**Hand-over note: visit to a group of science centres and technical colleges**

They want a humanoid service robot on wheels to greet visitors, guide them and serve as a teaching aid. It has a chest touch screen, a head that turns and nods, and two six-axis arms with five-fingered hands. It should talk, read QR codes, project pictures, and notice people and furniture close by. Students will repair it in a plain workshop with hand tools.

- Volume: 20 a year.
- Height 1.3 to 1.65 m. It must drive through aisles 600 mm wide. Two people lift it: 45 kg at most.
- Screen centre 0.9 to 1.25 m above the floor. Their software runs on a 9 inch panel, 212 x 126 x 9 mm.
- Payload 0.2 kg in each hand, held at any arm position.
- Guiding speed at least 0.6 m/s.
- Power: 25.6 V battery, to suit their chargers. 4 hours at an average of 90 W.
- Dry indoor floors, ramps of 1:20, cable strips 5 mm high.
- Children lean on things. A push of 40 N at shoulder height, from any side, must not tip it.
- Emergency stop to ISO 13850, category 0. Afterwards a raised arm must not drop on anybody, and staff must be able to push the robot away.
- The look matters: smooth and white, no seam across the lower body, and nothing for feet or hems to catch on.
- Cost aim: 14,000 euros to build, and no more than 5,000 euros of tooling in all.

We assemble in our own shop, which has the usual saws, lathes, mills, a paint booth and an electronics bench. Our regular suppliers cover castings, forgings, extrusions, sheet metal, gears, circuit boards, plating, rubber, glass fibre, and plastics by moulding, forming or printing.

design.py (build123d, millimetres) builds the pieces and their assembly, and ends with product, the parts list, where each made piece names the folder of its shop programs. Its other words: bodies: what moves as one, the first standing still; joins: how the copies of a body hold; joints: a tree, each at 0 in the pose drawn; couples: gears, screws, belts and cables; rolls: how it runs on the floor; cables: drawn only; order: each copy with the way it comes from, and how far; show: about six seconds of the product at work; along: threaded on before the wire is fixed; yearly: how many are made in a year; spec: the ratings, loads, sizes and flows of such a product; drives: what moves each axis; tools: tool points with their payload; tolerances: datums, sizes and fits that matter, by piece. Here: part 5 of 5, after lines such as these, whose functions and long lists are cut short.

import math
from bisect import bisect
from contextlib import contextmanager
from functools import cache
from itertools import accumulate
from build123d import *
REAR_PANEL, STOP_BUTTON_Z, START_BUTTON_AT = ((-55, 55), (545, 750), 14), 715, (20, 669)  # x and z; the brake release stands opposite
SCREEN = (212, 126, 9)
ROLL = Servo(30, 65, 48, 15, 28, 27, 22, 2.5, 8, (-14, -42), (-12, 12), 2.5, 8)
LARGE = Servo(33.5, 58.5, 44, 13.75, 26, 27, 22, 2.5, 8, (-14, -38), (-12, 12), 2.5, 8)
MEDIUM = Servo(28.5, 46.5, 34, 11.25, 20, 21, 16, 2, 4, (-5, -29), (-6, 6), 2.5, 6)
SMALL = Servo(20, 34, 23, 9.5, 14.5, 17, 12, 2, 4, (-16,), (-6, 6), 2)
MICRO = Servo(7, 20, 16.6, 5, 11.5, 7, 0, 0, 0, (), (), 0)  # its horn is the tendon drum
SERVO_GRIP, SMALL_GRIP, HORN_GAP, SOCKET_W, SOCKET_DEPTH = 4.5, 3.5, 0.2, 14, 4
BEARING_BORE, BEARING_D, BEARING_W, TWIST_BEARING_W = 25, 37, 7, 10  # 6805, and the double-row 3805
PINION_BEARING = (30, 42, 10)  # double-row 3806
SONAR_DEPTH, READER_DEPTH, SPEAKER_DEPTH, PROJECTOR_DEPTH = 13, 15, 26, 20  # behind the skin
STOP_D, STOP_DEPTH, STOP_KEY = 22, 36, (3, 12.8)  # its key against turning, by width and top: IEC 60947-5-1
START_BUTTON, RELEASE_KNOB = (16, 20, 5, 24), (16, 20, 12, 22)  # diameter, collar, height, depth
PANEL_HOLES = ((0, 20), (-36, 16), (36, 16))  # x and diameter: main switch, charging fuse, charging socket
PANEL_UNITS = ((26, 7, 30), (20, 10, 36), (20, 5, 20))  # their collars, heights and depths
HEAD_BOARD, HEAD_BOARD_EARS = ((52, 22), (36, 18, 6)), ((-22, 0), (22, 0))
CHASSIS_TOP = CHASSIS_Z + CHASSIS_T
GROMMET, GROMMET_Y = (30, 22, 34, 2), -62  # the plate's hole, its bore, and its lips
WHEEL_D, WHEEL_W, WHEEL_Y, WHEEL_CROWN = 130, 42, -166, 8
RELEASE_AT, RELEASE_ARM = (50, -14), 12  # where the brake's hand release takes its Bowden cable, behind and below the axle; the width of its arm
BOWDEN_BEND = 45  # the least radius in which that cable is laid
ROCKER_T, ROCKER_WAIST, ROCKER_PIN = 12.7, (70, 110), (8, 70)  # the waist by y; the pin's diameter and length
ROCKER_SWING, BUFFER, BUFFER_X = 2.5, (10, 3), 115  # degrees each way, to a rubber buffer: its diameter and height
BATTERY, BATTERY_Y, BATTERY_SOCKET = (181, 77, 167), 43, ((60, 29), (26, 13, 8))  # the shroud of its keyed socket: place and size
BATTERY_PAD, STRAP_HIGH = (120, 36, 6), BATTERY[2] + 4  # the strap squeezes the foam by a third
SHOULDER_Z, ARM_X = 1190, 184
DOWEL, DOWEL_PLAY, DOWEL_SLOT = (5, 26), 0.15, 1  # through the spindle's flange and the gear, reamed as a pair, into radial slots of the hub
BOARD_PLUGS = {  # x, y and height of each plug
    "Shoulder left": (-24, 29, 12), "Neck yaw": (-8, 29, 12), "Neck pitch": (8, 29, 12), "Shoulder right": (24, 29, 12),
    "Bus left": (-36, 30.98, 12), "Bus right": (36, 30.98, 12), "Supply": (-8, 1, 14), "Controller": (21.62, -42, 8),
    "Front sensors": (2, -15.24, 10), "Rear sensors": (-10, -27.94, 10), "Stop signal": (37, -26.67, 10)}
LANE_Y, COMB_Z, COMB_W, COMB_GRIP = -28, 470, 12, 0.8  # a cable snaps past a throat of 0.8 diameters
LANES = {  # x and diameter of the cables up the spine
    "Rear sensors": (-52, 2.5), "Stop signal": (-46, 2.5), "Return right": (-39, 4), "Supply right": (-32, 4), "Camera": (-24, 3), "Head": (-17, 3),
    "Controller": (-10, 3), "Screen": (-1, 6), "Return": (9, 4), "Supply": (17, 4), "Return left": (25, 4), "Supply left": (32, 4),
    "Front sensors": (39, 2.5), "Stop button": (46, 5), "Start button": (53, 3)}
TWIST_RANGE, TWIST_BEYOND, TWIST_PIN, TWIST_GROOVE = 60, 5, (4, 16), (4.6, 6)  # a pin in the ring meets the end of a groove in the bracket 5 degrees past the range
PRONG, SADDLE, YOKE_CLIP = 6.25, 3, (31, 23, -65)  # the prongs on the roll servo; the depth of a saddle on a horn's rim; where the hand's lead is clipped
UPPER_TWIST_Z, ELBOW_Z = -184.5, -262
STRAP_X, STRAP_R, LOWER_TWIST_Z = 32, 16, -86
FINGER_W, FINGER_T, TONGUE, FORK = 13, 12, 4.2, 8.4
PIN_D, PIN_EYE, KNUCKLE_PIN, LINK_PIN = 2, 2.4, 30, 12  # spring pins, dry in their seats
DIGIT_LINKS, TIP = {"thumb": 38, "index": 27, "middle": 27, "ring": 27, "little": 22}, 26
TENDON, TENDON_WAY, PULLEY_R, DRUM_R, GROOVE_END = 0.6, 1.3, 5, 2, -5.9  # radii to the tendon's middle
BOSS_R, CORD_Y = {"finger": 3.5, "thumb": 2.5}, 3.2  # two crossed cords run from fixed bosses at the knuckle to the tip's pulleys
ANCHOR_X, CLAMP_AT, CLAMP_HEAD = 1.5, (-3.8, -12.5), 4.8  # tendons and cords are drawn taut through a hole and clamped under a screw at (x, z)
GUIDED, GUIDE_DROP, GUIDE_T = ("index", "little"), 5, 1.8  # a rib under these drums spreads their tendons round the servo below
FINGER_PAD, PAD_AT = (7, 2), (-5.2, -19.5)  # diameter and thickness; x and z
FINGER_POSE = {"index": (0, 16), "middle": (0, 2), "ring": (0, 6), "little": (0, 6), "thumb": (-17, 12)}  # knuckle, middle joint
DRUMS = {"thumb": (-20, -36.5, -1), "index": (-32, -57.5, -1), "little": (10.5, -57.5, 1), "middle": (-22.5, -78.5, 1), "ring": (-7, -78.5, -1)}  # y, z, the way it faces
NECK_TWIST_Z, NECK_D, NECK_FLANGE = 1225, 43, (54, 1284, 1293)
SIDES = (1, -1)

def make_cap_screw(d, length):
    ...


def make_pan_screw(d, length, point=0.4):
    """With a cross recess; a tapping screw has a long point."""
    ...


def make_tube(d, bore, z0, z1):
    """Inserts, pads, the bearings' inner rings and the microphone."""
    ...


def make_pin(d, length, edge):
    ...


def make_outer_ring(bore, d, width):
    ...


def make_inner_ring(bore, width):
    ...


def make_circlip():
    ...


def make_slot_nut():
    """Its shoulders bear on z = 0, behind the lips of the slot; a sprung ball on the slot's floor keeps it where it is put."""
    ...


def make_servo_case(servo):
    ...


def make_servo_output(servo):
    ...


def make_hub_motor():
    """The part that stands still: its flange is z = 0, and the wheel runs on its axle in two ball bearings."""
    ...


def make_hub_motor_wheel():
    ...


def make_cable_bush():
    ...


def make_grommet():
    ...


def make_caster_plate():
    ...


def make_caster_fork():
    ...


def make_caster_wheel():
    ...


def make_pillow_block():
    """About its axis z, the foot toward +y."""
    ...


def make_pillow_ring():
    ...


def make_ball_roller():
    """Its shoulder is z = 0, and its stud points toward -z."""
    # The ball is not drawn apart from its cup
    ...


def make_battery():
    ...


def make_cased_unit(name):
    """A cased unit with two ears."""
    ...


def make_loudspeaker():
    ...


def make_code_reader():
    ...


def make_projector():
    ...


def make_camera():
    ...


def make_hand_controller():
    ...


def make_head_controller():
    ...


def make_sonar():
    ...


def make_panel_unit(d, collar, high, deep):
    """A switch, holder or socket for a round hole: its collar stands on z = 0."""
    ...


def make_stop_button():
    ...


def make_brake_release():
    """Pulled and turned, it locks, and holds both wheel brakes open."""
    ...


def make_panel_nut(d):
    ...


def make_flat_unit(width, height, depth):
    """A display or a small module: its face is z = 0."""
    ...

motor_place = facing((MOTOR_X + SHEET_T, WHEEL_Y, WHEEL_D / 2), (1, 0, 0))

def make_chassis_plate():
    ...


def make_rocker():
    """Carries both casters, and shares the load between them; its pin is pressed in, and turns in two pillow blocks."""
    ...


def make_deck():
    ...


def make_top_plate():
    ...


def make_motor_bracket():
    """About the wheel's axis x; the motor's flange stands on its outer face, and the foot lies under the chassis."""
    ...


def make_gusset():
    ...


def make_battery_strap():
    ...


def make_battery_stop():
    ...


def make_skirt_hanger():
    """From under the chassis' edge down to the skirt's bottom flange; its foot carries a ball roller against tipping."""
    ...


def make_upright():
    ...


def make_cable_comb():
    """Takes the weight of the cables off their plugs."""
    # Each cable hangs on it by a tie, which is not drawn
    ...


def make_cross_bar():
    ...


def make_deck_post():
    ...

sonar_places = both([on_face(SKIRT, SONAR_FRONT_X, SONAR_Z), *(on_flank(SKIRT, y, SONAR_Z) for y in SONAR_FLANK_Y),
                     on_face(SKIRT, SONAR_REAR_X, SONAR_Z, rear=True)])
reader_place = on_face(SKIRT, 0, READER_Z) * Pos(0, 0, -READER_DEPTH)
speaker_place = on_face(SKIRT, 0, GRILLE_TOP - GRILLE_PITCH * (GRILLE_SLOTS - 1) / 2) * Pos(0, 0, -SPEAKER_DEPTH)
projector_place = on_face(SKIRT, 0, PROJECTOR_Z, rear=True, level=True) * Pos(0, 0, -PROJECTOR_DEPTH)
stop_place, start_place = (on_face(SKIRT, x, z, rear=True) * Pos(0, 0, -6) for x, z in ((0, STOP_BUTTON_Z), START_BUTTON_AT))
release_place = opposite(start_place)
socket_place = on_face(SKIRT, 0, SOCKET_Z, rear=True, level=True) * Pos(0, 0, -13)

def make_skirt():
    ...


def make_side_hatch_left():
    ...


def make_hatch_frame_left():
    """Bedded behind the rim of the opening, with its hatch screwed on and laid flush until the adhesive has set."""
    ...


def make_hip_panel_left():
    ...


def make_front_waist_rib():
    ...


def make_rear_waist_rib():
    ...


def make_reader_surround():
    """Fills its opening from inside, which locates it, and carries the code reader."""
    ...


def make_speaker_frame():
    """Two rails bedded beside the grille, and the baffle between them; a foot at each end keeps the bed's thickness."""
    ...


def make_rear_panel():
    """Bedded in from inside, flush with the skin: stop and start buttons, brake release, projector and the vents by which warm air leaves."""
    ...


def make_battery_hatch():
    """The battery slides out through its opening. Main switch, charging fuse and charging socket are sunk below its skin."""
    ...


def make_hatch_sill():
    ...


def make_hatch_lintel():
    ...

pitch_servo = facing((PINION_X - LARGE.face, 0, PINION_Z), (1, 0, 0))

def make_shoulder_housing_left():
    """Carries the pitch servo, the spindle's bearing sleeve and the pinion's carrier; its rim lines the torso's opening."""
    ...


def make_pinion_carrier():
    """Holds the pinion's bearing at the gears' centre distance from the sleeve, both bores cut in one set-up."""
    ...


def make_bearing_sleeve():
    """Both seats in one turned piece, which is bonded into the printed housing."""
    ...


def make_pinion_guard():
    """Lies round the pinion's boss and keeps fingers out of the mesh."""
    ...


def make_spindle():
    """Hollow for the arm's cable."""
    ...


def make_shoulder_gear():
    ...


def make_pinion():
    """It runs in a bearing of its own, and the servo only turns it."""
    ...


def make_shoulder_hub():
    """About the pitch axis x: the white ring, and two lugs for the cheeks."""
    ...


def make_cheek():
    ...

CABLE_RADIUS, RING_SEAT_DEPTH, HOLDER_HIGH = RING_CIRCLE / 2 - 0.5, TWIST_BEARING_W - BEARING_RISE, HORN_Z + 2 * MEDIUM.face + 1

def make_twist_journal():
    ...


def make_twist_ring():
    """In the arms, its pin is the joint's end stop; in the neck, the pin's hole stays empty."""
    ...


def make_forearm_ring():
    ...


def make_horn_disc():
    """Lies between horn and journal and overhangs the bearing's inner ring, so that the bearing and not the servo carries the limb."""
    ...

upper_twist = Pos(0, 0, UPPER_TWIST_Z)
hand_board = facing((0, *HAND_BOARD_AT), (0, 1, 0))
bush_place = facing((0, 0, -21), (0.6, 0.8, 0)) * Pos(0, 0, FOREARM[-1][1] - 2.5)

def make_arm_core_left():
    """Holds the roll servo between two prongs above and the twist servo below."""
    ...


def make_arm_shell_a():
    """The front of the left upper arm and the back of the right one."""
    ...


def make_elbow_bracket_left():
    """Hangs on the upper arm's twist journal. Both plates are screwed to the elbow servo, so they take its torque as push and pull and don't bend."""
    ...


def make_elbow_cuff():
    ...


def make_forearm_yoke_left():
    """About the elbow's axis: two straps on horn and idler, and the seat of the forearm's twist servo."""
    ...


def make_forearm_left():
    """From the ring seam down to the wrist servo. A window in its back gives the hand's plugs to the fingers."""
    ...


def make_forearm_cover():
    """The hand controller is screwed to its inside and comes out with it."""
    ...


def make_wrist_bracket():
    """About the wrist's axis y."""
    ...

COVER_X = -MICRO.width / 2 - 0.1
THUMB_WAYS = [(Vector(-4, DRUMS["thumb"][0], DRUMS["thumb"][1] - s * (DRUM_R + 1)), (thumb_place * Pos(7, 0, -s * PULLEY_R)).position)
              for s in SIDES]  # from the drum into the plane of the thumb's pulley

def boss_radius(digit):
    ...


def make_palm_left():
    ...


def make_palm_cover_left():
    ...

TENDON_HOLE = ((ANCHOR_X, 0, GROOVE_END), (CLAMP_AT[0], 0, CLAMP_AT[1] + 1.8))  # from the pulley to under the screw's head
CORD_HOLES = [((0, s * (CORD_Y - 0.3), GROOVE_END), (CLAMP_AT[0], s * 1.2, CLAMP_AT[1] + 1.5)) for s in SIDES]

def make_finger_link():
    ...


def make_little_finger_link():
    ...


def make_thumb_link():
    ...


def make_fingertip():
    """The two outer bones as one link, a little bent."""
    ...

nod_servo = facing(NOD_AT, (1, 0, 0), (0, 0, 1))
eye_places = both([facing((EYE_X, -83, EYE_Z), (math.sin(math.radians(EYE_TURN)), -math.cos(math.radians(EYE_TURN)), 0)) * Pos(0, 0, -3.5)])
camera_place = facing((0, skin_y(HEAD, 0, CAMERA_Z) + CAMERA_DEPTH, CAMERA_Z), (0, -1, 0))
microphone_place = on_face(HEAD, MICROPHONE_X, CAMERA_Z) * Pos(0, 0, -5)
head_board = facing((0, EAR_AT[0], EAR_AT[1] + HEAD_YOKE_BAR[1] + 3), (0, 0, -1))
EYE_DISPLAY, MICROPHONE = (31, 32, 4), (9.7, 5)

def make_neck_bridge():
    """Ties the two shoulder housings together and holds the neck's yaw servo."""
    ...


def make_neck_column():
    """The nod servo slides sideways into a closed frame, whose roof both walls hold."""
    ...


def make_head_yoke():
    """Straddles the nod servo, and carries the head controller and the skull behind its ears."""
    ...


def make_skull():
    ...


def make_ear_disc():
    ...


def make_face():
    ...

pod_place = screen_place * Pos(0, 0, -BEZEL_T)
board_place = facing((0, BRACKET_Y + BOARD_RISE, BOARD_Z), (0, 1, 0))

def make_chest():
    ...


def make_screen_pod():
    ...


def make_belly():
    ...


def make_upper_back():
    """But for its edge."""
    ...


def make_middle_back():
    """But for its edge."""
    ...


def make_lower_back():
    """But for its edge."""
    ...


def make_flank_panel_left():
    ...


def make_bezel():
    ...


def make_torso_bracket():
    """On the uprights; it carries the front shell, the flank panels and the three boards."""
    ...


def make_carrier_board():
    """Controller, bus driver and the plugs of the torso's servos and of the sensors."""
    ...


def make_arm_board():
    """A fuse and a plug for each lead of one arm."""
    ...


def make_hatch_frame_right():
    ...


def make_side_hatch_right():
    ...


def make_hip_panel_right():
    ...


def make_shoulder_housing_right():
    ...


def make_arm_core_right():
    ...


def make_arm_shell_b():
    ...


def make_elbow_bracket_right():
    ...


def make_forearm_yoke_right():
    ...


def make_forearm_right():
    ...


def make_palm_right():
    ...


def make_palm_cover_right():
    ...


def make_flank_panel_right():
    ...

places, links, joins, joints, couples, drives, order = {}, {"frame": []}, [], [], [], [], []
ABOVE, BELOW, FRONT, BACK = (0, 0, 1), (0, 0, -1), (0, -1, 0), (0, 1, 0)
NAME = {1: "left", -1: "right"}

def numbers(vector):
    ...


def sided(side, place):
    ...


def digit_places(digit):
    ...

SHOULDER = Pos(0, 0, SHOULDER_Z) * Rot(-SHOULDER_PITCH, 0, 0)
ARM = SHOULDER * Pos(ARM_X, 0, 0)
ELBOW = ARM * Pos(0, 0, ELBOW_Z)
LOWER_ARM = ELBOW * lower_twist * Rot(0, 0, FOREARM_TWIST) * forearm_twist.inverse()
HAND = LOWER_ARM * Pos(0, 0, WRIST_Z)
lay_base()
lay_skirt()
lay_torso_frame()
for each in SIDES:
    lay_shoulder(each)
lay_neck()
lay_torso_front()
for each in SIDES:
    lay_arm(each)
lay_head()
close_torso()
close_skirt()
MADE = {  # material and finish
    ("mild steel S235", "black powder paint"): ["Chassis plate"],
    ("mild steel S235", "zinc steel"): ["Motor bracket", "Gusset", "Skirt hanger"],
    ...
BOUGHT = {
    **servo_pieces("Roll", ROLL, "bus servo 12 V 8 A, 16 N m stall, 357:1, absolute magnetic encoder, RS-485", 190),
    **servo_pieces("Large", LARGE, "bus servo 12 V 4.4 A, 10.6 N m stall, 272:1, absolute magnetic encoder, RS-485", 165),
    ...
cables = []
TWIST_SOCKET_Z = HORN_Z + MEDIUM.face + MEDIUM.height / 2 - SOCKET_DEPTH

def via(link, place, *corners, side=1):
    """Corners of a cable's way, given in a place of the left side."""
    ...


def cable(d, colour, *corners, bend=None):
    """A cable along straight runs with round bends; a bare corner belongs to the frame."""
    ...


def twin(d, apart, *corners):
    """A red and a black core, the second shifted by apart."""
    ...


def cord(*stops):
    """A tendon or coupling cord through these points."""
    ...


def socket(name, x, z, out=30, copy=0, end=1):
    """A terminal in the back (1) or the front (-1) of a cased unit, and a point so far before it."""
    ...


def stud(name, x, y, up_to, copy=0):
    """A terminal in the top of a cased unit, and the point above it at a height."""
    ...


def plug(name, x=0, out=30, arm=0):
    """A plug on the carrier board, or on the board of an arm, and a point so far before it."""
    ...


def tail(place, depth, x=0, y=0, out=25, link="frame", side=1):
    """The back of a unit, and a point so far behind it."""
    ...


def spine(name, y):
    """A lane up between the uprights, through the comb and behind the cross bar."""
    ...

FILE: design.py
def wire_supply():
    (x, y), (_, _, high) = BATTERY_SOCKET
    pole = lambda s, up_to: [(x + 5.5 * s, BATTERY_Y + y, z) for z in (CHASSIS_TOP + BATTERY[2] + high, up_to)]
    switch, fuse, charge = (lambda *at, k=k, **more: tail(socket_place * Pos(PANEL_HOLES[k][0], 0), PANEL_UNITS[k][2], *at, **more) for k in range(3))
    block = lambda *at: stud("Fuse block", *at)
    cable(5, "red", *pole(1, 304), (122, 56, 304), *stud("Main fuse", 0, 11, 215)[::-1])
    cable(5, "black", *pole(-1, 316), (100, 0, 316), *block(-18, 30, 225)[::-1])
    cable(5, "red", *stud("Main fuse", -4, -10, 156), (132, 104, 156), (40, 104, 140), *switch(0, -4, out=38)[::-1])
    cable(5, "red", *switch(0, 4, out=52), (150, 92, 186), *block(18, 30, 186)[::-1])
    cable(5, "red", *block(-18, -25, 206), (90, -110, 206), *socket("Contactor", 9, 24, 50)[::-1])
    cable(5, "red", *socket("Contactor", 0, 32, 36), (82, -104, 216), *block(-8, -22, 216)[::-1])
    cable(3, "red", *charge(-3, 0, out=44), *fuse(3, 0, out=28)[::-1])
    cable(3, "red", *fuse(-3, 0, out=20), (140, 112, 165), *stud("Charging diode", 0, 11, 165)[::-1])
    cable(4, "red", *stud("Charging diode", 0, -10, 146), *stud("Main fuse", 4, -10, 146)[::-1])
    cable(3, "black", *charge(3, 0, out=56), (-20, 94, 195), (130, 90, 198), *block(0, 30, 198)[::-1])
    cable(2, "grey", *charge(0, 3, out=50), (-16, 98, 202), (108, 96, 204), (108, -126, 224), (-80, -126, 224), *socket("Motor driver", 5, 17, 16)[::-1])
    twin(4, (4.5, 0, 0), *block(4, -24, 174), *socket("Servo converter", 22, 20, 12)[::-1])
    for copy, x, z in ((1, -16, 20), (2, 0, 9)):
        twin(4, (0, 0, 4.5), *socket("Fuse block", x, z, 18, end=-1), (110, -101, CHASSIS_TOP + z), *socket("Servo converter", 20, z, 29, copy)[::-1])
    twin(4, (0, -4.5, 4.5), *block(-18, -10, 232), (60, -84, 232), (-84, -92, 205), (-92, -135, 180), *socket("Motor driver", -8, 12, 22)[::-1])
    twin(3, (0, -3.5, 3.5), *block(-8, 0, 244), (60, -74, 244), (-130, -74, 232), *socket("Computer converter", 2, 18, 29)[::-1])
    twin(2, (2.2, 2.2, 0), *block(4, 8, 256), (60, -68, 256), (-120, -68, 256), *stud("Safety relay", 0, -18, 225)[::-1])
    cable(4, "black", *socket("Computer converter", 17, 22, 22), *socket("Computer", -46, 22, 31)[::-1])
    for copy, (arm, name) in enumerate(((0, ""), (1, " left"), (-1, " right"))):
        for shift, colour, lead, pin in ((0, "red", "Supply", -3.6), (7, "black", "Return", 3.6)):
            # Red comes to the relay's making contact and goes on from its common; black is looped over its breaking contact.
            lane, x, z = LANES[lead + name][0], -2 - shift if arm else 2 - shift, 21 if arm else 12
            cable(4, colour, *socket("Servo converter", -shift - (4 if arm else 7), z, 25, copy), *socket("Brake relay", x, 21, 22, copy, -1)[::-1])
            start = (stud("Brake relay", x, 0, 200, copy) if arm else
                     [*stud("Brake relay", x, 0, 166 + shift), (112 - shift, -84, 176 + shift), (lane + 30, -84, 176 + shift), (lane, -62, 225)])
            rise = [(lane, -2, 870), (lane, -2, 960)] if arm else []
            cable(4, colour, *start, *spine(lead + name, -14), *rise, *plug("Supply", pin, 24, arm)[::-1])

def wire_drives():
    relay = lambda y, up_to: stud("Safety relay", 0, y, up_to)
    for name, place, depth, y in (("Stop button", stop_place, STOP_DEPTH, 32), ("Start button", start_place, START_BUTTON[3], 22)):
        x, d = LANES[name]
        cable(d, "grey", *tail(place, depth, out=24), (x, LANE_Y + 4, place.position.Z - 22), (x, LANE_Y, 600), (x, LANE_Y, 330), (20, -10, 272 + y / 2),
              (-110, -10, 272 + y / 2), *relay(y, 235)[::-1])
    cable(2.5, "grey", *relay(10, 225), (-120, -8, 262), (-50, -8, 262), *spine("Stop signal", -26), *plug("Stop signal", out=18)[::-1])
    cable(2.5, "grey", *relay(-32, 200), (-102, -110, 200), *socket("Motor driver", -15, 12, 30)[::-1])
    twin(2, (0, 0, 2.2), *relay(-26, 212), (-70, -118, 214), (66, -118, 214), *socket("Contactor", -11, 12, 46)[::-1])
    coil = lambda copy, x, y, up_to: stud("Brake relay", x, y, up_to, copy)
    for copy, x, z in ((0, 8, 12), (1, 10, 21), (2, 10, 21)):  # each coil from its converter's inlet; their other ends in a chain to the safety relay
        cable(2, "red", *socket("Servo converter", x - (1 if copy == 0 else 2), z, 25, copy), *socket("Brake relay", x, 21, 22, copy, -1)[::-1])
    cable(2, "black", *coil(0, 9, 9, 246), (50, -10, 246), (48, -22, 200), *coil(1, 9, 9, 170)[::-1])
    cable(2, "black", *coil(1, 4, 10, 150), (20, -12, 150), (-20, -12, 150), *coil(2, 9, 9, 150)[::-1])
    cable(2, "black", *coil(2, 4, 10, 160), (-44, -14, 200), (-56, -14, 244), (-110, -14, 244), *relay(0, 215)[::-1])
    for side, x, y in ((1, 22, -100), (-1, 14, -92)):
        (u, v, high), _ = socket("Motor driver", x, 10)
        cable(6, "black", *via("frame", motor_place, (0, 0, -2.5), (0, 0, -70), side=side), (5 * side, GROMMET_Y, WHEEL_D / 2), (5 * side, GROMMET_Y, high),
              (5 * side, y, high), (u, y, high), (u, v, high))
        (behind, below), x, y = RELEASE_AT, 2.7 * side, GROMMET_Y + 6.3  # a Bowden cable from the release knob to each brake
        cable(5, "black", *tail(release_place, RELEASE_KNOB[3], -x, out=22), (x - START_BUTTON_AT[0], -23, 634), (x, -4, 400), (x, -4, 215), (x, y, 145), (x, y, 80),
              (28 * side, y - 15, WHEEL_D / 2 + below), *via("frame", motor_place, (behind, below, -22), (behind, below, 0), side=side), bend=BOWDEN_BEND)
    cable(3, "grey", *socket("Computer", -46, 34, 12), (-66, -100, 185), *socket("Motor driver", 24, 17, 25)[::-1])


def wire_sensors():
    computer = lambda x, z, out=40: socket("Computer", x, z, out)
    cable(3, "grey", *computer(-8, 34, 60), *spine("Controller", -20), *via("frame", board_place * Pos(*BOARD_PLUGS["Controller"]), (0, -30, 0), (0, 0, 0)))
    cable(6, "black", *computer(4, 34, 70), *spine("Screen", 2), (7, 4, 1010), (7, -8, 1086), *tail(pod_place, SCREEN[2], 7, 0, 22)[::-1])
    cable(3, "black", *computer(-30, 34, 20), (-30, -100, 330), *tail(reader_place, 24, out=30)[::-1])
    cable(3, "black", *computer(30, 34, 20), (34, -84, 330), (34, -70, 520), *tail(speaker_place, 44, 20, out=20)[::-1])
    cable(5, "black", *computer(-20, 34, 40), (-30, -60, 320), (-20, 10, 420), *via("frame", projector_place, (20, -60, -26), (20, -22, -26)))
    cable(3, "black", *socket("Computer converter", 7, 22, 32), (-110, -80, 330), (-100, 0, 340), (-40, 20, 440),
          *via("frame", projector_place, (26, -60, -16), (26, -22, -16)))
    for side, name, (near, far) in ((1, "Front sensors", (0, 1)), (-1, "Rear sensors", (3, 2))):
        chain = [sided(s, sonar_places[k]) * Pos(0, 0, -SONAR_DEPTH) for s, k in ((-side, far), (-side, near), (side, near), (side, far))]
        ends = [(tail(place, 4, -6, out=9), tail(place, 4, 6, out=9)) for place in chain]
        for k in range(3):
            cable(2.5, "grey", *ends[k][1], *SONAR_WAYS[name][k], *ends[k + 1][0][::-1])
        cable(2.5, "grey", *ends[3][1], *SONAR_WAYS[name][3], *spine(name, -26), *plug(name, out=18)[::-1])


def wire_head():
    neck, head = lambda *corners: via("neck", Location(), *corners), lambda *corners: via("head", Location(), *corners)
    low, gap, top = NECK_TWIST_Z - TWIST_SOCKET_Z, 3.2, -HEAD_BOARD[1][2]
    climb = lambda x: [(x, CABLE_RADIUS, 1170), (x, CABLE_RADIUS, 1238), (x, 39, 1256), *neck((x, 6, 1282), (x, 6, 1316))]
    cable(3, "black", *plug("Neck yaw", out=22), (0, -22, 1100), (0, -25, 1150), (0, -25, low))
    cable(3, "black", *plug("Neck pitch", out=30), (0, -6, 1050), (0, -4, 1110), *climb(0), *neck((0, 70, 1316)),
          *via("neck", nod_servo, (0, -71, -32), (0, -25, -32), (0, -25, SOCKET_DEPTH - MEDIUM.height / 2)))
    for name, pin, x, end in (("Camera", 14, -gap, [*head((-4, 52, 1428)), *via("head", camera_place, (0, 0, -40), (0, 0, -5))]),
                              ("Head", 22, gap, [*head((6, 52, 1432)), *via("head", head_board, (0, 0, top - 18), (0, 0, top))])):
        lane = LANES[name][0]
        cable(3, "black", *socket("Computer", pin, 34, 62), (pin - 4, -40, 260), (lane, LANE_Y, 420), *spine(name, 2)[1:], (x - 3, 12, 960), (x - 3, 6, 1050),
              (x, 6, 1110), *climb(x), *neck((x, 62, 1316), (2 * x, 62, 1360)), *end)
    for x, place in zip((12, -12), eye_places):
        cable(2.5, "grey", *via("head", head_board, (x, 5, top), (x, 5, top - 12)), *via("head", place, (0, 8, -EYE_DISPLAY[2] - 22), (0, 8, -EYE_DISPLAY[2])))
    twin(1, (1.1, 0, 0), *via("head", head_board, (-6, 6, top), (-6, 6, top - 18)), *tail(microphone_place, MICROPHONE[1], link="head")[::-1])


FINGER_LEADS = {"thumb": ((-10.5, -26), (-11, -34)), "index": ((-12.5, -26), (-12.5, -44), (-13.8, -50)),
                "little": ((-10, -26), (-10, -44), (-7.7, -50)),
                "middle": ((-11.6, -26), (-11.6, -66), (-29, -67)), "ring": ((-10.8, -26), (-10.8, -66), (-1, -67))}  # (y, z) in the palm


ARM_LEADS = {  # diameter, place in the bundle over the shoulder, and (x, y) where it enters the upper arm
    "roll": (4.5, (0, 0), (18.4, 22.4)), "elbow": (3.5, (0, 4.1), (23, 22.6)), "upper arm twist": (3, (3.9, 0), (26.3, 19.8)),
    "forearm twist": (3, (-3.9, 0), (26, 16)), "hand": (3, (0, -3.9), (26, 12.5))}


def wire_arm(side):
    name = NAME[side]
    on = lambda part, place, *corners: via(f"{name} {part}", place, *corners, side=side)
    lane, idler, groove = -CABLE_RADIUS, SOCKET_DEPTH - LARGE.height / 2, SOCKET_DEPTH / 2
    cable(3.5, "black", *plug(f"Shoulder {name}", out=34), (22 * side, -12, 1040), *via("frame", pitch_servo, (-4, -30, idler - 16), (-4, -30, idler), side=side))
    cable(2.5, "grey", *plug(f"Bus {name}", out=16), *plug("Bus", out=16, arm=side)[::-1])
    to_elbow = lambda y: [*on("upper arm", ARM, (25.5, y, -100), (lane, y, -112), (lane, y, UPPER_TWIST_Z - 9)), *on("elbow", ARM, (lane + 0.2, y, -216))]
    ends = {
        "roll": on("upper arm", ARM, (24, 25, -74), (-4, 25, -74), (0, ROLL.height / 2 - groove + 0.4, -48), (0, ROLL.height / 2 - groove + 0.4, -ROLL.horn / 2 - 1)),
        "upper arm twist": [*on("upper arm", ARM, (25.5, 7, -88), (8, 7, -98)), *on("upper arm", ARM * upper_twist, (14.5, 0, 62), (14.5, 0, TWIST_SOCKET_Z))],
        "elbow": [*to_elbow(0), *on("elbow", ELBOW, (idler - groove, 0, 32), (idler - groove, 0, LARGE.horn / 2 + 1))],
        "forearm twist": [*to_elbow(-3.7), *on("elbow", ELBOW, (lane, -3.7, 24), (lane, 26, 21), (-20, 54, 2)),
                          *on("forearm yoke", ELBOW, (0, 56, -38), (0, 16, -38), (14.5, 0, -33), (14.5, 0, LOWER_TWIST_Z + TWIST_SOCKET_Z))],
        "hand": [*to_elbow(3.7), *on("elbow", ELBOW, (lane, 3.7, 28), (lane, 28, 25), (-16, 58, 4)),
                 *on("forearm yoke", ELBOW * Pos(*YOKE_CLIP), (-27, 35, 26), (-22, 4, 1), (-8, 0, 0), (8, 0, 0), (18, 12, -10), (24, 34, -38)),
                 *on("forearm", LOWER_ARM * bush_place, (-14, -2, 48), (-4, -7, 30), (0, 0, 10), (0, 0, -22)), *tail(LOWER_ARM * hand_board, 5, 0, 6, 12, f"{name} forearm", side)[::-1]]}
    for lead, (d, (u, v), (x, y)) in ARM_LEADS.items():
        cable(d, "black", *plug(lead, out=15, arm=side),
              *via("frame", Pos(-u, v, 0), (15, -14, 1058), (15, -4, 1145), (30, 0, SHOULDER_Z + u), side=side),
              *on("shoulder", SHOULDER * Pos(0, v, u), (112, 0, 0), (138 - u, 0, -2), (143 - u, 0, 38)),
              *on("upper arm", ARM, (4 + u / 2, 12 + v, 30 + u), (x, y, 19 + u), (x, y, -48)), *ends[lead])
    cable(3, "black", *tail(LOWER_ARM * hand_board, 5, -5, -7, 8, f"{name} forearm", side),
          *on("forearm", HAND, (0, SMALL.height / 2 - groove, 29), (0, SMALL.height / 2 - groove, SMALL.horn / 2 + 1)))
    for k, digit in enumerate(DRUMS):
        x, (*turns, end) = 1.1 * (k - 2), FINGER_LEADS[digit]
        cable(0.8, "black", *tail(LOWER_ARM * hand_board, 5, 5 - x, -4, 8, f"{name} forearm", side), *on("forearm", HAND, (-12.2, x, 32), (-12.2, x, 2)),
              *on("hand", HAND, (-11.6, x, -13), (0, 0.7 * x, -13), (0, 0.7 * x, -20.5), (-5, -1, -24.5), *((-5, *turn) for turn in turns),
                  (COVER_X, *end)))
        wire_tendons(side, digit)


def wire_tendons(side, digit):
    """One tendon closes the knuckle and one opens it; two crossed cords make the tip follow."""
    # Each tendon has a full turn more on the drum
    on = lambda part, place, *corners: via(f"{NAME[side]} {part}", place, *corners, side=side)
    rim = lambda r, y, *angles: [(r * math.sin(a), y, r * math.cos(a)) for a in map(math.radians, angles)]  # from the top toward +x
    through = lambda hole: [tuple(Vector(hole[0]) + (Vector(hole[1]) - Vector(hole[0])) * t) for t in (0, 0.15, 1)]
    (y, z, _), (root, first, tip), thumb = DRUMS[digit], digit_places(digit), digit == "thumb"
    drum = HAND * Pos(0, y, z) * Rot(0, 90 * thumb, 0)  # the tendons leave it toward -z
    boss, anchor = boss_radius(digit), 180 - math.degrees(math.asin(ANCHOR_X / PULLEY_R))
    slant = math.degrees(math.asin((boss + PULLEY_R) / DIGIT_LINKS[digit]))
    for s, way, hole in zip(SIDES, THUMB_WAYS, CORD_HOLES):
        entry = 90 + 90 * s if thumb else 180 - 90 * s
        wrap = anchor - entry + FINGER_POSE[digit][0]
        steps = math.ceil(abs(wrap) / 35)
        leaving = [*rim(DRUM_R, 0, 70 * s), *((s * (TENDON / 2 - COVER_X + 0.1), -0.5, -GUIDE_DROP - k) for k in (0, 1))] if digit in GUIDED else rim(DRUM_R, 0, 90 * s)
        cord(*on(f"{digit} drum", drum, *rim(DRUM_R, 0, 0, 40 * s)), *on("hand", drum, *leaving),
             *(on("hand", HAND, *map(tuple, way)) if thumb else on("hand", root, (s * PULLEY_R, 0, 4))), *on("hand", root, *rim(PULLEY_R, 0, entry)),
             *on(digit, first, *rim(PULLEY_R, 0, *(anchor - wrap * k / steps for k in reversed(range(steps)))), *through(TENDON_HOLE)))
        cord(*on("hand", root, (0, s * FORK / 2, boss + 0.9), *rim(boss, s * CORD_Y, 15 * s, 45 * s, 70 * s)),
             *on(digit, first, *rim(boss, s * CORD_Y, (90 + slant) * s)), *on(digit, first * Pos(0, 0, -DIGIT_LINKS[digit]), *rim(PULLEY_R, s * CORD_Y, (slant - 90) * s)),
             *on(f"{digit} tip", tip, *rim(PULLEY_R, s * CORD_Y, -110 * s, -140 * s, -168 * s), *through(hole)))


SONAR_WAYS = {"Front sensors": ([], [(0, -262, 128)], [], [(180, -150, 200), (140, -84, 250), (44, -76, 270)]),
              "Rear sensors": ([(212, 30, 135)], [(104, 162, 122), (104, 162, 62), (0, 184, 62), (-104, 162, 62), (-104, 162, 122)], [(-212, 30, 135)], [(-216, -20, 170), (-150, -10, 235), (-40, -8, 250)])}

wire_supply()
wire_drives()
wire_sensors()
wire_head()
for each in SIDES:
    wire_arm(each)

if __name__ == "__main__":
    assembly = Compound(children=[
        *[at * make_chassis_plate() for at in places["Chassis plate"]],  # Chassis plate
        *[at * make_deck() for at in places["Deck"]],  # Deck
        *[at * make_top_plate() for at in places["Top plate"]],  # Top plate
        *[at * make_rocker() for at in places["Rocker"]],  # Rocker
        *[at * make_motor_bracket() for at in places["Motor bracket"]],  # Motor bracket
        *[at * make_gusset() for at in places["Gusset"]],  # Gusset
        *[at * make_battery_strap() for at in places["Battery strap"]],  # Battery strap
        *[at * make_battery_stop() for at in places["Battery stop"]],  # Battery stop
        *[at * make_upright() for at in places["Upright"]],  # Upright
        *[at * make_cross_bar() for at in places["Cross bar"]],  # Cross bar
        *[at * make_deck_post() for at in places["Deck post"]],  # Deck post
        *[at * make_cable_comb() for at in places["Cable comb"]],  # Cable comb
        *[at * make_skirt() for at in places["Skirt"]],  # Skirt
        *[at * make_skirt_hanger() for at in places["Skirt hanger"]],  # Skirt hanger
        *[at * make_hatch_frame_left() for at in places["Hatch frame left"]],  # Hatch frame left
        *[at * make_hatch_frame_right() for at in places["Hatch frame right"]],  # Hatch frame right
        *[at * make_front_waist_rib() for at in places["Front waist rib"]],  # Front waist rib
        *[at * make_rear_waist_rib() for at in places["Rear waist rib"]],  # Rear waist rib
        *[at * make_speaker_frame() for at in places["Speaker frame"]],  # Speaker frame
        *[at * make_rear_panel() for at in places["Rear panel"]],  # Rear panel
        *[at * make_battery_hatch() for at in places["Battery hatch"]],  # Battery hatch
        *[at * make_hatch_sill() for at in places["Hatch sill"]],  # Hatch sill
        *[at * make_hatch_lintel() for at in places["Hatch lintel"]],  # Hatch lintel
        *[at * make_side_hatch_left() for at in places["Side hatch left"]],  # Side hatch left
        *[at * make_side_hatch_right() for at in places["Side hatch right"]],  # Side hatch right
        *[at * make_hip_panel_left() for at in places["Hip panel left"]],  # Hip panel left
        *[at * make_hip_panel_right() for at in places["Hip panel right"]],  # Hip panel right
        *[at * make_reader_surround() for at in places["Reader surround"]],  # Reader surround
        *[at * make_torso_bracket() for at in places["Torso bracket"]],  # Torso bracket
        *[at * make_carrier_board() for at in places["Carrier board"]],  # Carrier board
        *[at * make_arm_board() for at in places["Arm board"]],  # Arm board
        *[at * make_shoulder_housing_left() for at in places["Shoulder housing left"]],  # Shoulder housing left
        *[at * make_shoulder_housing_right() for at in places["Shoulder housing right"]],  # Shoulder housing right
        *[at * make_spindle() for at in places["Spindle"]],  # Spindle
        *[at * make_pinion() for at in places["Pinion"]],  # Pinion
        *[at * make_shoulder_gear() for at in places["Shoulder gear"]],  # Shoulder gear
        *[at * make_bearing_sleeve() for at in places["Bearing sleeve"]],  # Bearing sleeve
        *[at * make_pinion_carrier() for at in places["Pinion carrier"]],  # Pinion carrier
        *[at * make_pinion_guard() for at in places["Pinion guard"]],  # Pinion guard
        *[at * make_twist_journal() for at in places["Twist journal"]],  # Twist journal
        *[at * make_shoulder_hub() for at in places["Shoulder hub"]],  # Shoulder hub
        *[at * make_cheek() for at in places["Cheek"]],  # Cheek
        *[at * make_arm_core_left() for at in places["Arm core left"]],  # Arm core left
        *[at * make_arm_core_right() for at in places["Arm core right"]],  # Arm core right
        *[at * make_arm_shell_a() for at in places["Arm shell A"]],  # Arm shell A
        *[at * make_arm_shell_b() for at in places["Arm shell B"]],  # Arm shell B
        *[at * make_twist_ring() for at in places["Twist ring"]],  # Twist ring
        *[at * make_horn_disc() for at in places["Horn disc"]],  # Horn disc
        *[at * make_elbow_bracket_left() for at in places["Elbow bracket left"]],  # Elbow bracket left
        *[at * make_elbow_bracket_right() for at in places["Elbow bracket right"]],  # Elbow bracket right
        *[at * make_elbow_cuff() for at in places["Elbow cuff"]],  # Elbow cuff
        *[at * make_forearm_yoke_left() for at in places["Forearm yoke left"]],  # Forearm yoke left
        *[at * make_forearm_yoke_right() for at in places["Forearm yoke right"]],  # Forearm yoke right
        *[at * make_forearm_ring() for at in places["Forearm ring"]],  # Forearm ring
        *[at * make_forearm_left() for at in places["Forearm left"]],  # Forearm left
        *[at * make_forearm_right() for at in places["Forearm right"]],  # Forearm right
        *[at * make_forearm_cover() for at in places["Forearm cover"]],  # Forearm cover
        *[at * make_wrist_bracket() for at in places["Wrist bracket"]],  # Wrist bracket
        *[at * make_palm_left() for at in places["Palm left"]],  # Palm left
        *[at * make_palm_right() for at in places["Palm right"]],  # Palm right
        *[at * make_palm_cover_left() for at in places["Palm cover left"]],  # Palm cover left
        *[at * make_palm_cover_right() for at in places["Palm cover right"]],  # Palm cover right
        *[at * make_finger_link() for at in places["Finger link"]],  # Finger link
        *[at * make_little_finger_link() for at in places["Little finger link"]],  # Little finger link
        *[at * make_thumb_link() for at in places["Thumb link"]],  # Thumb link
        *[at * make_fingertip() for at in places["Fingertip"]],  # Fingertip
        *[at * make_neck_bridge() for at in places["Neck bridge"]],  # Neck bridge
        *[at * make_neck_column() for at in places["Neck column"]],  # Neck column
        *[at * make_head_yoke() for at in places["Head yoke"]],  # Head yoke
        *[at * make_skull() for at in places["Skull"]],  # Skull
        *[at * make_ear_disc() for at in places["Ear disc"]],  # Ear disc
        *[at * make_face() for at in places["Face"]],  # Face
        *[at * make_chest() for at in places["Chest"]],  # Chest
        *[at * make_screen_pod() for at in places["Screen pod"]],  # Screen pod
        *[at * make_middle_back() for at in places["Middle back"]],  # Middle back
        *[at * make_belly() for at in places["Belly"]],  # Belly
        *[at * make_upper_back() for at in places["Upper back"]],  # Upper back
        *[at * make_lower_back() for at in places["Lower back"]],  # Lower back
        *[at * make_flank_panel_left() for at in places["Flank panel left"]],  # Flank panel left
        *[at * make_flank_panel_right() for at in places["Flank panel right"]],  # Flank panel right
        *[at * make_bezel() for at in places["Bezel"]],  # Bezel
        *[at * make_servo_case(ROLL) for at in places["Roll servo"]],  # Roll servo
        *[at * make_servo_output(ROLL) for at in places["Roll servo output"]],  # Roll servo output
        *[at * make_servo_case(LARGE) for at in places["Large servo"]],  # Large servo
        *[at * make_servo_output(LARGE) for at in places["Large servo output"]],  # Large servo output
        *[at * make_servo_case(MEDIUM) for at in places["Medium servo"]],  # Medium servo
        *[at * make_servo_output(MEDIUM) for at in places["Medium servo output"]],  # Medium servo output
        *[at * make_servo_case(SMALL) for at in places["Small servo"]],  # Small servo
        *[at * make_servo_output(SMALL) for at in places["Small servo output"]],  # Small servo output
        *[at * make_servo_case(MICRO) for at in places["Finger servo"]],  # Finger servo
        *[at * make_servo_output(MICRO) for at in places["Finger servo output"]],  # Finger servo output
        *[at * make_hub_motor() for at in places["Hub motor"]],  # Hub motor
        *[at * make_hub_motor_wheel() for at in places["Hub motor wheel"]],  # Hub motor wheel
        *[at * make_caster_plate() for at in places["Caster plate"]],  # Caster plate
        *[at * make_caster_fork() for at in places["Caster fork"]],  # Caster fork
        *[at * make_caster_wheel() for at in places["Caster wheel"]],  # Caster wheel
        *[at * make_pillow_block() for at in places["Pillow block"]],  # Pillow block
        *[at * make_pillow_ring() for at in places["Pillow block ring"]],  # Pillow block ring
        *[at * make_pin(*ROCKER_PIN, 0.8) for at in places["Rocker pin"]],  # Rocker pin
        *[at * make_tube(BUFFER[0], 0, -BUFFER[1], 0) for at in places["Rocker buffer"]],  # Rocker buffer
        *[at * make_ball_roller() for at in places["Ball roller"]],  # Ball roller
        *[at * make_brake_release() for at in places["Brake release"]],  # Brake release
        *[at * make_battery() for at in places["Battery"]],  # Battery
        *[at * make_flat_unit(*BATTERY_PAD) for at in places["Battery pad"]],  # Battery pad
        *[at * make_cased_unit("Computer") for at in places["Computer"]],  # Computer
        *[at * make_cased_unit("Servo converter") for at in places["Servo converter"]],  # Servo converter
        *[at * make_cased_unit("Computer converter") for at in places["Computer converter"]],  # Computer converter
        *[at * make_cased_unit("Motor driver") for at in places["Motor driver"]],  # Motor driver
        *[at * make_cased_unit("Contactor") for at in places["Contactor"]],  # Contactor
        *[at * make_cased_unit("Fuse block") for at in places["Fuse block"]],  # Fuse block
        *[at * make_cased_unit("Safety relay") for at in places["Safety relay"]],  # Safety relay
        *[at * make_cased_unit("Brake relay") for at in places["Brake relay"]],  # Brake relay
        *[at * make_cased_unit("Main fuse") for at in places["Main fuse"]],  # Main fuse
        *[at * make_cased_unit("Charging diode") for at in places["Charging diode"]],  # Charging diode
        *[at * make_loudspeaker() for at in places["Loudspeaker"]],  # Loudspeaker
        *[at * make_code_reader() for at in places["Code reader"]],  # Code reader
        *[at * make_projector() for at in places["Projector"]],  # Projector
        *[at * make_camera() for at in places["Camera"]],  # Camera
        *[at * make_sonar() for at in places["Ultrasonic sensor"]],  # Ultrasonic sensor
        *[at * make_panel_unit(PANEL_HOLES[0][1], *PANEL_UNITS[0]) for at in places["Main switch"]],  # Main switch
        *[at * make_panel_unit(PANEL_HOLES[1][1], *PANEL_UNITS[1]) for at in places["Charging fuse"]],  # Charging fuse
        *[at * make_panel_unit(PANEL_HOLES[2][1], *PANEL_UNITS[2]) for at in places["Charging socket"]],  # Charging socket
        *[at * make_stop_button() for at in places["Stop button"]],  # Stop button
        *[at * make_panel_unit(*START_BUTTON) for at in places["Start button"]],  # Start button
        *[at * make_panel_nut(16) for at in places["Panel nut M16"]],  # Panel nut M16
        *[at * make_panel_nut(20) for at in places["Panel nut M20"]],  # Panel nut M20
        *[at * make_panel_nut(22) for at in places["Panel nut M22"]],  # Panel nut M22
        *[at * make_flat_unit(*SCREEN) for at in places["Touch screen"]],  # Touch screen
        *[at * make_flat_unit(*EYE_DISPLAY) for at in places["Eye display"]],  # Eye display
        *[at * make_hand_controller() for at in places["Hand controller"]],  # Hand controller
        *[at * make_head_controller() for at in places["Head controller"]],  # Head controller
        *[at * make_tube(MICROPHONE[0], 0, -MICROPHONE[1], 0) for at in places["Microphone"]],  # Microphone
        *[at * make_outer_ring(BEARING_BORE, BEARING_D, BEARING_W) for at in places["Spindle bearing outer ring"]],  # Spindle bearing outer ring
        *[at * make_inner_ring(BEARING_BORE, BEARING_W) for at in places["Spindle bearing inner ring"]],  # Spindle bearing inner ring
        *[at * make_outer_ring(BEARING_BORE, BEARING_D, TWIST_BEARING_W) for at in places["Twist bearing outer ring"]],  # Twist bearing outer ring
        *[at * make_inner_ring(BEARING_BORE, TWIST_BEARING_W) for at in places["Twist bearing inner ring"]],  # Twist bearing inner ring
        *[at * make_outer_ring(*PINION_BEARING) for at in places["Pinion bearing outer ring"]],  # Pinion bearing outer ring
        *[at * make_inner_ring(*PINION_BEARING[::2]) for at in places["Pinion bearing inner ring"]],  # Pinion bearing inner ring
        *[at * make_circlip() for at in places["Circlip"]],  # Circlip
        *[at * make_slot_nut() for at in places["Slot nut"]],  # Slot nut
        *[at * make_tube(4, 3, -6, 0) for at in places["Insert M3"]],  # Insert M3
        *[at * make_tube(5, 4, -5, 0) for at in places["Insert M4"]],  # Insert M4
        *[at * make_pan_screw(2, 8, 0.1) for at in places["Pan screw M2x8, thread lock"]],  # Pan screw M2x8, thread lock
        *[at * make_grommet() for at in places["Grommet"]],  # Grommet
        *[at * make_cable_bush() for at in places["Cable bush"]],  # Cable bush
        *[at * make_tube(FINGER_PAD[0], 0, 0, FINGER_PAD[1]) for at in places["Finger pad"]],  # Finger pad
        *[at * make_pin(*DOWEL, 0.5) for at in places["Dowel"]],  # Dowel
        *[at * make_pin(*TWIST_PIN, 0.4) for at in places["Stop pin"]],  # Stop pin
        *[at * make_pin(PIN_D, LINK_PIN, 0.2) for at in places["Link pin"]],  # Link pin
        *[at * make_pin(PIN_D, KNUCKLE_PIN, 0.2) for at in places["Knuckle pin"]],  # Knuckle pin
        *[at * make_cap_screw(2, 4) for at in places["Cap screw M2x4, thread lock"]],  # Cap screw M2x4, thread lock
        *[at * make_cap_screw(2, 8) for at in places["Cap screw M2x8, thread lock"]],  # Cap screw M2x8, thread lock
        *[at * make_cap_screw(2.5, 8) for at in places["Cap screw M2.5x8, thread lock"]],  # Cap screw M2.5x8, thread lock
        *[at * make_cap_screw(2.5, 10) for at in places["Cap screw M2.5x10, thread lock"]],  # Cap screw M2.5x10, thread lock
        *[at * make_cap_screw(2.5, 25) for at in places["Cap screw M2.5x25, thread lock"]],  # Cap screw M2.5x25, thread lock
        *[at * make_cap_screw(3, 14) for at in places["Cap screw M3x14, thread lock"]],  # Cap screw M3x14, thread lock
        *[at * make_cap_screw(4, 6) for at in places["Cap screw M4x6, thread lock"]],  # Cap screw M4x6, thread lock
        *[at * make_cap_screw(4, 8) for at in places["Cap screw M4x8, thread lock"]],  # Cap screw M4x8, thread lock
        *[at * make_cap_screw(4, 10) for at in places["Cap screw M4x10, thread lock"]],  # Cap screw M4x10, thread lock
        *[at * make_cap_screw(4, 25) for at in places["Cap screw M4x25, thread lock"]],  # Cap screw M4x25, thread lock
        *[at * make_cap_screw(5, 8) for at in places["Cap screw M5x8, thread lock"]],  # Cap screw M5x8, thread lock
        *[at * make_cap_screw(5, 10) for at in places["Cap screw M5x10, thread lock"]],  # Cap screw M5x10, thread lock
        *[at * make_cap_screw(5, 12) for at in places["Cap screw M5x12, thread lock"]],  # Cap screw M5x12, thread lock
        *[at * make_cap_screw(5, 16) for at in places["Cap screw M5x16, thread lock"]],  # Cap screw M5x16, thread lock
        *[at * make_cap_screw(5, 30) for at in places["Cap screw M5x30, thread lock"]],  # Cap screw M5x30, thread lock
        *[at * make_pan_screw(2.2, 6.5) for at in places["Tapping screw 2.2x6.5"]],  # Tapping screw 2.2x6.5
        *[at * make_pan_screw(2.2, 9.5) for at in places["Tapping screw 2.2x9.5"]],  # Tapping screw 2.2x9.5
        *[at * make_pan_screw(2.9, 9.5) for at in places["Tapping screw 2.9x9.5"]],  # Tapping screw 2.9x9.5
        *[at * make_pan_screw(2.9, 13) for at in places["Tapping screw 2.9x13"]],  # Tapping screw 2.9x13
        *[at * make_pan_screw(2.9, 16) for at in places["Tapping screw 2.9x16"]],  # Tapping screw 2.9x16
        *[at * make_pan_screw(2.9, 22) for at in places["Tapping screw 2.9x22"]],  # Tapping screw 2.9x22
        *[at * make_pan_screw(4.2, 16) for at in places["Tapping screw 4.2x16"]],  # Tapping screw 4.2x16
    ])

BARE_INSIDE = ("Skirt", "Chest", "Belly", "Upper back", "Middle back", "Lower back", "Skull")  # dark nylon, painted on the outside only
GRIP = {f"{side} {digit}": -10 if digit == "thumb" else 40 for side in NAME.values() for digit in DRUMS}

product = {
    "name": "Humanoid service robot with chest screen",
    "yearly": 20,
    "pieces": {**{name: {"folder": name.lower().replace(" ", "_"), "material": material, "finish": finish,
                         **({"inside": "dark grey plastic"} if name in BARE_INSIDE else {})}
                  for (material, finish), names in MADE.items() for name in names}, **BOUGHT},
    "bodies": links,
    "joins": joins,
    "joints": joints,
    "couples": couples,
    "drives": drives,
    "rolls": {"along": list(FRONT), "wheels": [["left wheel", "Hub motor wheel-1"], ["right wheel", "Hub motor wheel-2"],
                                               *([f"caster wheel {k}", f"Caster wheel-{k}"] for k in (1, 2))]},
    "tools": [{"on": f"Palm {NAME[side]}-1", "at": numbers(sided(side, HAND * Pos(-5, -15, -88)).position), "payload_kg": 0.2} for side in SIDES],
    "tolerances": {"together": [["Spindle", "Shoulder gear"]]},
    "cables": cables,
    "order": order,
    "show": [
        {"move": {"roll": 300, "neck yaw": -30}, "seconds": 1.2},
        {"move": {"left shoulder pitch": 70, "left shoulder roll": 35, "left elbow": 85, "left forearm twist": -60, "neck pitch": -10},
         "seconds": 1.4},
        {"move": {"left upper arm twist": 40, "left wrist": -25}, "seconds": 0.6},
        {"move": {"left upper arm twist": -25, "left wrist": 25}, "seconds": 0.6},
        {"move": {"right shoulder pitch": 35, "right shoulder roll": 12, "right upper arm twist": -15, "right elbow": 55, "right forearm twist": -20,
                  "right wrist": -10, "neck yaw": 0, "neck pitch": 15}, "seconds": 1.2},
        {"move": GRIP, "seconds": 0.8},
    ],
    "spec": {"size": [None, None, 1500], "grams": 36000, "volts": 25.6, "watts": 90, "run_hours": 4},
}
